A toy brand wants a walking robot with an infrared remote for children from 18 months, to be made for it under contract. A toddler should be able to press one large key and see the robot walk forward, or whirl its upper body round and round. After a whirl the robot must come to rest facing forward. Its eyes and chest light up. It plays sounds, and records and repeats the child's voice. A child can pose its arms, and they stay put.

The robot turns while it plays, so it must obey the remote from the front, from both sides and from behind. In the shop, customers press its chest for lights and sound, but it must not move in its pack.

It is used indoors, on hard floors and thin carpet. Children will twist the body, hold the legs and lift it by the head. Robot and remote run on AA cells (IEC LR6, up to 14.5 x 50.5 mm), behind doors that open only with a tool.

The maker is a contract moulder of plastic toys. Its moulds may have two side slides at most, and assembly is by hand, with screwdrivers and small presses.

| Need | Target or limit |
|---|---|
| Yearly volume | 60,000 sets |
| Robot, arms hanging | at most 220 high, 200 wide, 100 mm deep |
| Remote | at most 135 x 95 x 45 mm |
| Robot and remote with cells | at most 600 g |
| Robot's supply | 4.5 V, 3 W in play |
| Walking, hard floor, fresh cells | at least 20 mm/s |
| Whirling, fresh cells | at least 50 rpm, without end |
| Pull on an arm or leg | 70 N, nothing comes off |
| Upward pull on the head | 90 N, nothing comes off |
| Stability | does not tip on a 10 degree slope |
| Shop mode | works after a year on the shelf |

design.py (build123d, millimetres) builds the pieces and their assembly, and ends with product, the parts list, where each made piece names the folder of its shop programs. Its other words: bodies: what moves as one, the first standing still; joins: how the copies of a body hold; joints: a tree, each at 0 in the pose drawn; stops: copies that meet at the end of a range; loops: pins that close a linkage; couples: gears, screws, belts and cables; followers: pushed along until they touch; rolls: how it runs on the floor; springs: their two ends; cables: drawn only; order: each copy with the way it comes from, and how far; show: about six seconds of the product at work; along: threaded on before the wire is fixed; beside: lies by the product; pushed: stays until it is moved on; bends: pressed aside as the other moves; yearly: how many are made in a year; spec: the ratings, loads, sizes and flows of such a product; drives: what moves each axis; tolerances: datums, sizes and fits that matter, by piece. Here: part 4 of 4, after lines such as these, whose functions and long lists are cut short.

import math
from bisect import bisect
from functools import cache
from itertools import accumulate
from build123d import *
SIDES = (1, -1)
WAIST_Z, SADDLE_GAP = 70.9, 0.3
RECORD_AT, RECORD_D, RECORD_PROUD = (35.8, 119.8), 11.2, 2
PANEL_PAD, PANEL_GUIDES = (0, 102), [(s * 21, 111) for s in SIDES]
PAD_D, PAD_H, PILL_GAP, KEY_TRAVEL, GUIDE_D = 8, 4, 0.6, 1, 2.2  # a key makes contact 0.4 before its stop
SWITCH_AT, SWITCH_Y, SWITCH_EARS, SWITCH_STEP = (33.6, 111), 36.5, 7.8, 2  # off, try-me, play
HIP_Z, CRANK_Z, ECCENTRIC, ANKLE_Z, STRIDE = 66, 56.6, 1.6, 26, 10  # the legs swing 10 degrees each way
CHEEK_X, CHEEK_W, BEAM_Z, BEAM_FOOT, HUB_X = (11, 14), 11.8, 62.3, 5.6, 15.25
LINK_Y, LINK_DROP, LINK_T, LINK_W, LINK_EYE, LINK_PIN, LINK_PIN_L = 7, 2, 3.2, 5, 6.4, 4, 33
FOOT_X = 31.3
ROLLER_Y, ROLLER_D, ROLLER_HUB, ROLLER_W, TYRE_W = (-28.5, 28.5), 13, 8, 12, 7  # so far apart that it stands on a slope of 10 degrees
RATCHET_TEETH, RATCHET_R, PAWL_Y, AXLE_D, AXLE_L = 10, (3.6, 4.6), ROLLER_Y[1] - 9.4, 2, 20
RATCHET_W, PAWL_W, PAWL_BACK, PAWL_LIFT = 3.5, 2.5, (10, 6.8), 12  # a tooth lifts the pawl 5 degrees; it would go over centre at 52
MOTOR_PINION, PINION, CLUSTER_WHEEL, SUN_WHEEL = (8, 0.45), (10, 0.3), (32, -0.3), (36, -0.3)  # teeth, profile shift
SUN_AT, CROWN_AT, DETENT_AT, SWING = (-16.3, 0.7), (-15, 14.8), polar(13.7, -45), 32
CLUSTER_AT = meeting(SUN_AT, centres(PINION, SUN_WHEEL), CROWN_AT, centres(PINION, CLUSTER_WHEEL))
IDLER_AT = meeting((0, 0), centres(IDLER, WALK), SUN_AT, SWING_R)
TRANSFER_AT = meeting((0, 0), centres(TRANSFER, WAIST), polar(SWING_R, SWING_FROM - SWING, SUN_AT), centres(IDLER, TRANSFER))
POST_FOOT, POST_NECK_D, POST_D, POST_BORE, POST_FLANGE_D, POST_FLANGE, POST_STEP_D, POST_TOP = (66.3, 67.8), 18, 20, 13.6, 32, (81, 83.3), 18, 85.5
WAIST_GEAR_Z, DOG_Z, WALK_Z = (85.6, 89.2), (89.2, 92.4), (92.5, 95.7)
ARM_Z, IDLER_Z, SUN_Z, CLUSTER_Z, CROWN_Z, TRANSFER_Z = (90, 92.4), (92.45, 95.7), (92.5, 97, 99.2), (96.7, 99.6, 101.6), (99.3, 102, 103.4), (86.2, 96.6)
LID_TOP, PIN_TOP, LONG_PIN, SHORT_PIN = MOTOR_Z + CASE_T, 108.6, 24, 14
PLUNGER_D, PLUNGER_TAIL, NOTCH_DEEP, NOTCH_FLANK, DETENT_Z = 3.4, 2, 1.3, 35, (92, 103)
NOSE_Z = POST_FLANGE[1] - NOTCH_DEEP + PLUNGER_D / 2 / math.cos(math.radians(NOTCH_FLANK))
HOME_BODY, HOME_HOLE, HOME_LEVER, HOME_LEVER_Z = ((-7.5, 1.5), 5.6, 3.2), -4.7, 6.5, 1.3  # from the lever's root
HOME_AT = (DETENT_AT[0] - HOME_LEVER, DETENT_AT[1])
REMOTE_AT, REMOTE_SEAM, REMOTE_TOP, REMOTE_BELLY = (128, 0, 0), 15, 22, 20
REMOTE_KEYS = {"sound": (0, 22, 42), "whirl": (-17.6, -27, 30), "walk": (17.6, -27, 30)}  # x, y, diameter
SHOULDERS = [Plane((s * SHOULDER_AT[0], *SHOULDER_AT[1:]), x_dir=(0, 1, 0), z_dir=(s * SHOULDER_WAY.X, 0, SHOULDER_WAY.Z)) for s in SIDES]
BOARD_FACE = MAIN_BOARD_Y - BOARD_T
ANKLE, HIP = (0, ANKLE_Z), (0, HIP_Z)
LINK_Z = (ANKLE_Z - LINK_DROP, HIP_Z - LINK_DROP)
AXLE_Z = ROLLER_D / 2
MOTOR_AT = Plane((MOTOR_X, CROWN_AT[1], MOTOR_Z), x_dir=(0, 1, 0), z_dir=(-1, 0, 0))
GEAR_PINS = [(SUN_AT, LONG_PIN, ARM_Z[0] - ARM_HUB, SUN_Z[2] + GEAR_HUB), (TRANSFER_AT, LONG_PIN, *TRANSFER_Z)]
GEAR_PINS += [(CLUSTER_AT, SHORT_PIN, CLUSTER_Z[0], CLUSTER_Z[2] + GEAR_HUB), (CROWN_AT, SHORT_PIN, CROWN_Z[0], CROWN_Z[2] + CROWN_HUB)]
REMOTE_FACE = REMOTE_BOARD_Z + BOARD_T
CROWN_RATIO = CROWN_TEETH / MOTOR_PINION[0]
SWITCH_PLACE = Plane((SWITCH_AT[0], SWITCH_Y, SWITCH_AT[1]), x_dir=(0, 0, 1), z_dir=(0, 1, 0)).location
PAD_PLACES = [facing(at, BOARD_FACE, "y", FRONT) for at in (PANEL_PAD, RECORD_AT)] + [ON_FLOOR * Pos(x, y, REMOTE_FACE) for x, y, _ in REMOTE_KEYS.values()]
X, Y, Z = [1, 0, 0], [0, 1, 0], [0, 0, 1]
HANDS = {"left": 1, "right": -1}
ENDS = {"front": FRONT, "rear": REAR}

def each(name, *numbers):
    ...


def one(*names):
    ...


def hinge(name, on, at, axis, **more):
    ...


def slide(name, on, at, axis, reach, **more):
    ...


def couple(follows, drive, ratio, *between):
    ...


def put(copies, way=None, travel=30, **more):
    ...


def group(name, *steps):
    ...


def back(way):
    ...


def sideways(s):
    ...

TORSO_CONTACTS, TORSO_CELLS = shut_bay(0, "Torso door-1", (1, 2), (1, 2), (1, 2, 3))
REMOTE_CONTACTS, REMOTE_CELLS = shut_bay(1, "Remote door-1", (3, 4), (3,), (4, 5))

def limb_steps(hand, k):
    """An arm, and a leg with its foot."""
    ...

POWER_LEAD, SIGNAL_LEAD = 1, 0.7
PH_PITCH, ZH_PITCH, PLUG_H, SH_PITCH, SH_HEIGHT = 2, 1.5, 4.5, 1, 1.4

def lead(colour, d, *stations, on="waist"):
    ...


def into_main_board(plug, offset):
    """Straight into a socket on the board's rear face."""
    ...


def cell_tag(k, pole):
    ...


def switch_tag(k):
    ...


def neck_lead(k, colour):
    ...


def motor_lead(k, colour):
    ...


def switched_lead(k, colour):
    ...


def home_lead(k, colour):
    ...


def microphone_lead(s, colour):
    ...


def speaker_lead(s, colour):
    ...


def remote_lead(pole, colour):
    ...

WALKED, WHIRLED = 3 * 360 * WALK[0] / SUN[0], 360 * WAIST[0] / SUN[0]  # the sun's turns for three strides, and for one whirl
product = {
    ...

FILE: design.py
    "joins": [
        *([copy, "Head front-1", "glue"] for copy in one("Visor", "Brow", "Chin", "Crest window")),
        ["Eye lens-1", "Visor-1", "glue"],
        *([copy, "Torso front-1", "glue"] for copy in one("Collar", "Microphone")),
        *([copy, "Remote top-1", "glue"] for copy in one("Lamp lens", "Remote window")),
        *([copy, "Gearbox case-1", "press"] for copy in each("Long gear pin", 1, 2) + each("Short gear pin", 1, 2)),  # the lid shuts them in
        ["Motor pinion-1", "Motor shaft-1", "press"],
        ["Idler pin-1", "Swing arm-1", "press"],
        ["Mitre gear-1", "Walking shaft-1", "press"],
        *([f"Crank-{k}", "Crank axle-1", "press"] for k in (1, 2)),
        *([f"Hip stub-{k}", hub, "press"] for k in (1, 2) for hub in ("Waist post-1", f"Link carrier-{k}")),
        *([f"{name}-{k}", f"Roller-{k}", "press"] for name in ("Tyre", "Roller axle") for k in (1, 2, 3, 4)),
        *([f"Pawl axle-{k}", f"Pawl-{k}", "press"] for k in (1, 2)),
        *([pin, f"Foot-{k}", "press"] for k in (1, 2) for pin in each("Link pin", 2 * k - 1, 2 * k)),
        *([f"Key pad-{k}", f"Carbon pill-{k}", "overmould"] for k in range(1, len(PAD_PLACES) + 1)),
    ],

    "joints": [
        hinge("waist", "pelvis", (0, 0, WAIST_Z), Z),
        hinge("rotor", "waist", MOTOR_AT.origin, X),
        hinge("crown", "waist", (*CROWN_AT, CROWN_Z[0]), Z),
        hinge("cluster", "waist", (*CLUSTER_AT, CLUSTER_Z[0]), Z),
        hinge("sun", "waist", (*SUN_AT, SUN_Z[0]), Z),
        hinge("selector", "waist", (*SUN_AT, ARM_Z[0]), Z, range=[-SWING, 0]),
        hinge("idler", "selector", (*IDLER_AT, IDLER_Z[0]), Z),
        hinge("transfer", "waist", (*TRANSFER_AT, TRANSFER_Z[0]), Z),
        slide("detent", "waist", (*DETENT_AT, NOSE_Z), Z, (0, POST_FLANGE[1] + PLUNGER_D / 2 - NOSE_Z)),
        hinge("home leaf", "waist", (*HOME_AT, LID_TOP + HOME_LEVER_Z + 0.15), back(Y), range=[0, 10]),
        hinge("walking shaft", "pelvis", (0, 0, WALK_Z[0]), Z),
        hinge("crank", "pelvis", (0, 0, CRANK_Z), X),
        *(
            joint
            for k, (hand, s) in enumerate(HANDS.items())
            for joint in (
                hinge(f"{hand} shoulder", "waist", SHOULDERS[k].origin, SHOULDERS[k].z_dir * s, holds_by=[f"Friction ring-{k + 1}", "Torso front-1"]),
                hinge(f"{hand} hip", "pelvis", (s * HUB_X, *HIP), X, range=[-STRIDE, STRIDE]),
                *(hinge(f"{hand} {end} link", "pelvis", (s * FOOT_X, way * LINK_Y, LINK_Z[1]), X, range=[-STRIDE, STRIDE]) for end, way in ENDS.items()),
                hinge(f"{hand} ankle", f"{hand} hip", (s * FOOT_X, *ANKLE), X, range=[-STRIDE, STRIDE]),
                hinge(f"{hand} toe roller", f"{hand} ankle", (s * FOOT_X, ROLLER_Y[0], AXLE_Z), X),
                hinge(f"{hand} heel roller", f"{hand} ankle", (s * FOOT_X, ROLLER_Y[1], AXLE_Z), X),
                hinge(f"{hand} pawl", f"{hand} ankle", (s * FOOT_X, PAWL_Y, AXLE_Z), X, range=[-2, PAWL_LIFT]),
            )
        ),
        slide("chest panel", "waist", (PANEL_PAD[0], BOARD_FACE, PANEL_PAD[1]), Y, (0, KEY_TRAVEL)),
        slide("record button", "waist", (RECORD_AT[0], BOARD_FACE, RECORD_AT[1]), Y, (0, KEY_TRAVEL)),
        slide("switch lever", "waist", SWITCH_PLACE.position, Z, (-SWITCH_STEP, SWITCH_STEP), holds_by=one("Switch lever", "Switch")),
        *(slide(f"{name} key", "pelvis", (REMOTE_AT[0] + x, y, REMOTE_FACE), back(Z), (0, KEY_TRAVEL)) for name, (x, y, _) in REMOTE_KEYS.items()),
    ],
    "stops": [
        *({"joint": "selector", "at": at, "between": one("Swing arm", "Gearbox case")} for at in (-SWING, 0)),
        *({"joint": f"{hand} pawl", "at": PAWL_LIFT, "between": [f"Pawl-{k}", f"Foot-{k}"]} for k, hand in enumerate(HANDS, 1)),
        *({"joint": name, "at": KEY_TRAVEL, "between": one(name.capitalize(), "Main board")} for name in ("chest panel", "record button")),
        *({"joint": f"{name} key", "at": KEY_TRAVEL, "between": one(f"{name.capitalize()} key", "Remote board")} for name in REMOTE_KEYS),
    ],
    "loops": [
        loop_
        for hand, s in HANDS.items()
        for loop_ in (
            {"type": "slot", "between": [f"{hand} hip", "crank"], "at": [s * (HUB_X + 1.5), 0, CRANK_Z + s * ECCENTRIC], "axis": X, "along": Z},
            *({"between": [f"{hand} {end} link", f"{hand} ankle"], "at": [s * FOOT_X, way * LINK_Y, LINK_Z[0]], "axis": X} for end, way in ENDS.items()),
        )
    ],
    "couples": [
        couple("cluster", "sun", -SUN_WHEEL[0] / PINION[0], *one("Cluster gear", "Sun gear")),
        couple("crown", "cluster", -CLUSTER_WHEEL[0] / PINION[0], *one("Crown gear", "Cluster gear")),
        couple("rotor", "crown", CROWN_RATIO, *one("Motor pinion", "Crown gear")),
        couple("crank", "walking shaft", 1, *one("Crank mitre gear", "Mitre gear")),
    ],
    "followers": [
        {"joint": "idler", "between": one("Idler", "Sun gear"), "pushed": True},
        {"joint": "walking shaft", "between": one("Walking gear", "Idler"), "pushed": True},
        {"joint": "transfer", "between": one("Transfer gear", "Idler"), "pushed": True},
        {"joint": "waist", "between": one("Transfer gear", "Waist gear"), "pushed": True},
        {"joint": "detent", "between": one("Detent plunger", "Waist post"), "toward": -1},
        {"joint": "home leaf", "between": one("Home leaf", "Detent plunger"), "toward": -1},
        *({"joint": f"{hand} pawl", "between": [f"Pawl-{k}", f"Roller-{2 * k}"], "toward": -1} for k, hand in enumerate(HANDS, 1)),
    ],
    "rolls": {"along": back(Y), "wheels": [[f"{hand} {end} roller", f"Tyre-{2 * k + n}"] for k, hand in enumerate(HANDS) for n, end in enumerate(("toe", "heel"), 1)]},
    "bends": [[f"Key pad-{k}", copy] for k, copy in enumerate(one("Chest panel", "Record button", "Sound key", "Whirl key", "Walk key"), 1)],
    "springs": [{"copy": "Detent spring-1", "from": ["detent", [*DETENT_AT, DETENT_Z[0]]], "to": ["waist", [*DETENT_AT, DETENT_Z[1]]]}],
    # The motor's 1 mN m (2 at stall) through 40.3:1, with 0.65 left. It runs near 8,000 rpm: 79 rpm at the crank and 35 mm/s, or 60 rpm at the waist.
    # Three more meshes leave the waist 0.064 N m; at stall 0.13, or 0.1 on 3.6 V.
    "drives": [{"joint": "sun", "by": one("Motor", "Motor shaft"), "rated": 0.026, "peak": 0.052, "speed": 1190}],
    "beside": one("Remote bottom"),
    # 4.5 V, 1.2 A at most: three AA cells, red lead, slide switch; orange (play) or yellow (try-me) lead to the main board; black lead back.
    # Motor rail, 4.5 V: from play through a 1.1 A resettable fuse to a bridge of four transistors (4 A), and by the blue and white leads to the motor.
    # 4.2 V, 0.4 A: from play, or from try-me through a 0.5 A resettable fuse, each by a diode, for the chest lamps and the PAM8302 that drives the speaker through the neck.
    # 3.3 V, 0.1 A: an XC6206 for the controller and the speech memory. The grey leads take the home switch to the controller.
    # 3.3 V switched: a transistor feeds the microphone, its amplifier, and through the neck the eyes and both infrared receivers. Asleep it is off, and try-me draws under 20 uA.
    # The keys lie on the boards. Remote: 3 V, 0.1 A from two AA cells, through a 0.2 A resettable fuse.
    # A whirl runs on after its key is let go, slowly at the end, until the home switch opens; the robot walks only while that is open, and whirls home first if it is not.
    # If the torso is held and does not come home within 3 s, the controller stops the motor until the next key.
    "cables": [
        lead("red", POWER_LEAD, (cell_tag(0, 0), X), ((SWITCH_AT[0] - 1, 23.5, 104), Z), (switch_tag(1), Y)),
        lead("black", POWER_LEAD, (cell_tag(0, 1), (0.5, -0.8, -0.3)), ((-17, 13, 120), (0.9, -0.4, -0.1)), ((2, 7, 121.5), (0.9, -0.4, 0)), *into_main_board("supply", -PH_PITCH)),
        *(switched_lead(k, colour) for k, colour in enumerate(("yellow", "orange"))),
        *(motor_lead(k, colour) for k, colour in enumerate(("blue", "white"))),
        *(home_lead(k, "grey") for k in (0, 1)),
        *(neck_lead(k, colour) for k, colour in enumerate(("red", "black", "yellow", "green", "blue", "white"))),
        *(route(s, colour) for route in (microphone_lead, speaker_lead) for s, colour in zip(SIDES, ("red", "black"))),
        *(remote_lead(pole, colour) for pole, colour in enumerate(("red", "black"))),
    ],
    "order": [
        *(step for k, hand in enumerate(HANDS, 1) for step in limb_steps(hand, k)),
        *(group(f"key pad {k}", put(f"Carbon pill-{k}"), put(f"Key pad-{k}", in_place="poured")) for k in range(1, len(PAD_PLACES) + 1)),
        group("selector", put("Swing arm-1"), *(put(copy, Z, 12) for copy in one("Idler", "Wave washer", "Idler pin"))),
        group("motor", put(one("Motor", "Motor shaft")), put("Motor pinion-1", back(X), 10)),
        group("crank", put("Crank axle-1"), put("Crank-1", X, 10)),
        group("head front", put("Head front-1"), *(put(copy, Y, 40) for copy in one("Visor", "Eye lens", "Brow", "Chin", "Crest window", "Head board")), put(each("Head board screw", 1, 2), Y)),
        group(
            "head",
            put("Head rear-1"),
            *(put(copy, back(Y)) for copy in one("Speaker", "Speaker strap")),
            put(each("Strap screw", 1, 2), back(Y)),
            put(each("Ear", 1, 2) + one("Crest side window"), back(Y)),
            put("@head front", back(Y)),
            put(each("Head screw", 1, 2, 3, 4), Y),
        ),
        group(
            "chest",
            put("Torso front-1"),
            *(put(copy, Y, 40) for copy in one("Collar", "Microphone", "Chest panel", "Record button")),
            *(put(f"@key pad {k}", Y) for k in (1, 2)),
            put("Main board-1", Y),
            put(each("Main board screw", 1, 2), Y),
        ),
        group("back", put("Torso rear-1"), put(one("Switch", "Switch lever"), back(Y), 45), put(each("Switch screw", 1, 2), back(Y), 45), *TORSO_CONTACTS),
        group("remote back", put("Remote bottom-1"), *REMOTE_CONTACTS),
        group(
            "remote",
            put("Remote top-1"),
            put(one("Lamp lens", "Sound key", "Whirl key", "Walk key"), back(Z)),
            put("Remote window-1", back(Z)),
            *(put(f"@key pad {k}", back(Z)) for k in (3, 4, 5)),
            put("Remote board-1", back(Z)),
            put(each("Remote board screw", 1, 2), back(Z)),
            put("@remote back", back(Z)),
            put(each("Remote screw", 1, 2, 3), back(Z)),
            *REMOTE_CELLS,
        ),
        put("Waist post-1"),
        *(put(f"Hip stub-{k}", sideways(s), 15) for k, s in enumerate(SIDES, 1)),
        *(put(copy, Z) for copy in one("Gearbox case", "Waist gear")),
        put(each("Long gear pin", 1, 2) + each("Short gear pin", 1, 2), Z),
        *(put(copy, Z) for copy in one("Clutch dog", "Walking gear", "Walking clutch spring")),
        put("Walking shaft-1", Z, 55),
        put("Mitre gear-1", back(Z), 15),  # pressed against an anvil on the shaft's open top
        *(put(copy, Z) for copy in ("Transfer gear-1", "@selector")),
        *(put(copy, Z) for copy in one("Sun gear", "Cluster gear", "Crown gear", "Detent plunger", "Detent spring")),
        put("@motor", Z),
        put("Gearbox lid-1", Z),
        put(each("Gearbox screw", 1, 2, 3), Z),
        put(one("Home switch", "Home leaf"), Z),
        put("Home switch screw-1", Z),
        put("Crank mitre gear-1", back(Z), 15),
        put("@crank", X, 35),
        put("Crank-2", back(X), 15),
        put("Pelvis front-1", back(Y), 45),
        put("Pelvis rear-1", Y, 45),
        put(each("Pelvis screw", 1, 2), Y),
        *(put(f"@{hand} leg", sideways(s)) for hand, s in HANDS.items()),
        put("@back", Y, 60),
        put(each("Lug screw", 1, 2), back(Y), 45),
        *(put(f"@{name}", back(Y), 60) for name in ("head", "left arm", "right arm", "chest")),
        put(each("Torso screw", 1, 2, 3, 4), Y, 50),
        *TORSO_CELLS,
        put("@remote", Z, 40),
    ],
    "show": [
        {"light": True, "seconds": 0.3},
        {"move": {"left shoulder": -100, "right shoulder": -60}, "seconds": 0.8},
        {"move": {"sun": WALKED, "roll": 78}, "seconds": 2.3, "steady": True},
        {"move": {"selector": -SWING, "sun": WALKED - SWING}, "seconds": 0.2},
        {"move": {"sun": WALKED - 2 * SWING - WHIRLED}, "seconds": 1.5, "steady": True},
        {"move": {"left shoulder": 0, "right shoulder": 0}, "seconds": 0.7},
    ],
    # The gear pins' holes are held close, so that the lid goes on and the meshes keep their centres
    "tolerances": {
        "Gearbox case": {"features": [{"at": [*at, PIN_TOP - length + 1], "position": 0.13} for at, length, _, _ in GEAR_PINS]},
        "Gearbox lid": {"features": [{"at": [*at, PIN_TOP - 1], "position": 0.13} for at, *_ in GEAR_PINS]},
    },
    "spec": {"size": [None, None, 200], "grams": 540, "volts": 4.5, "watts": 3},
}
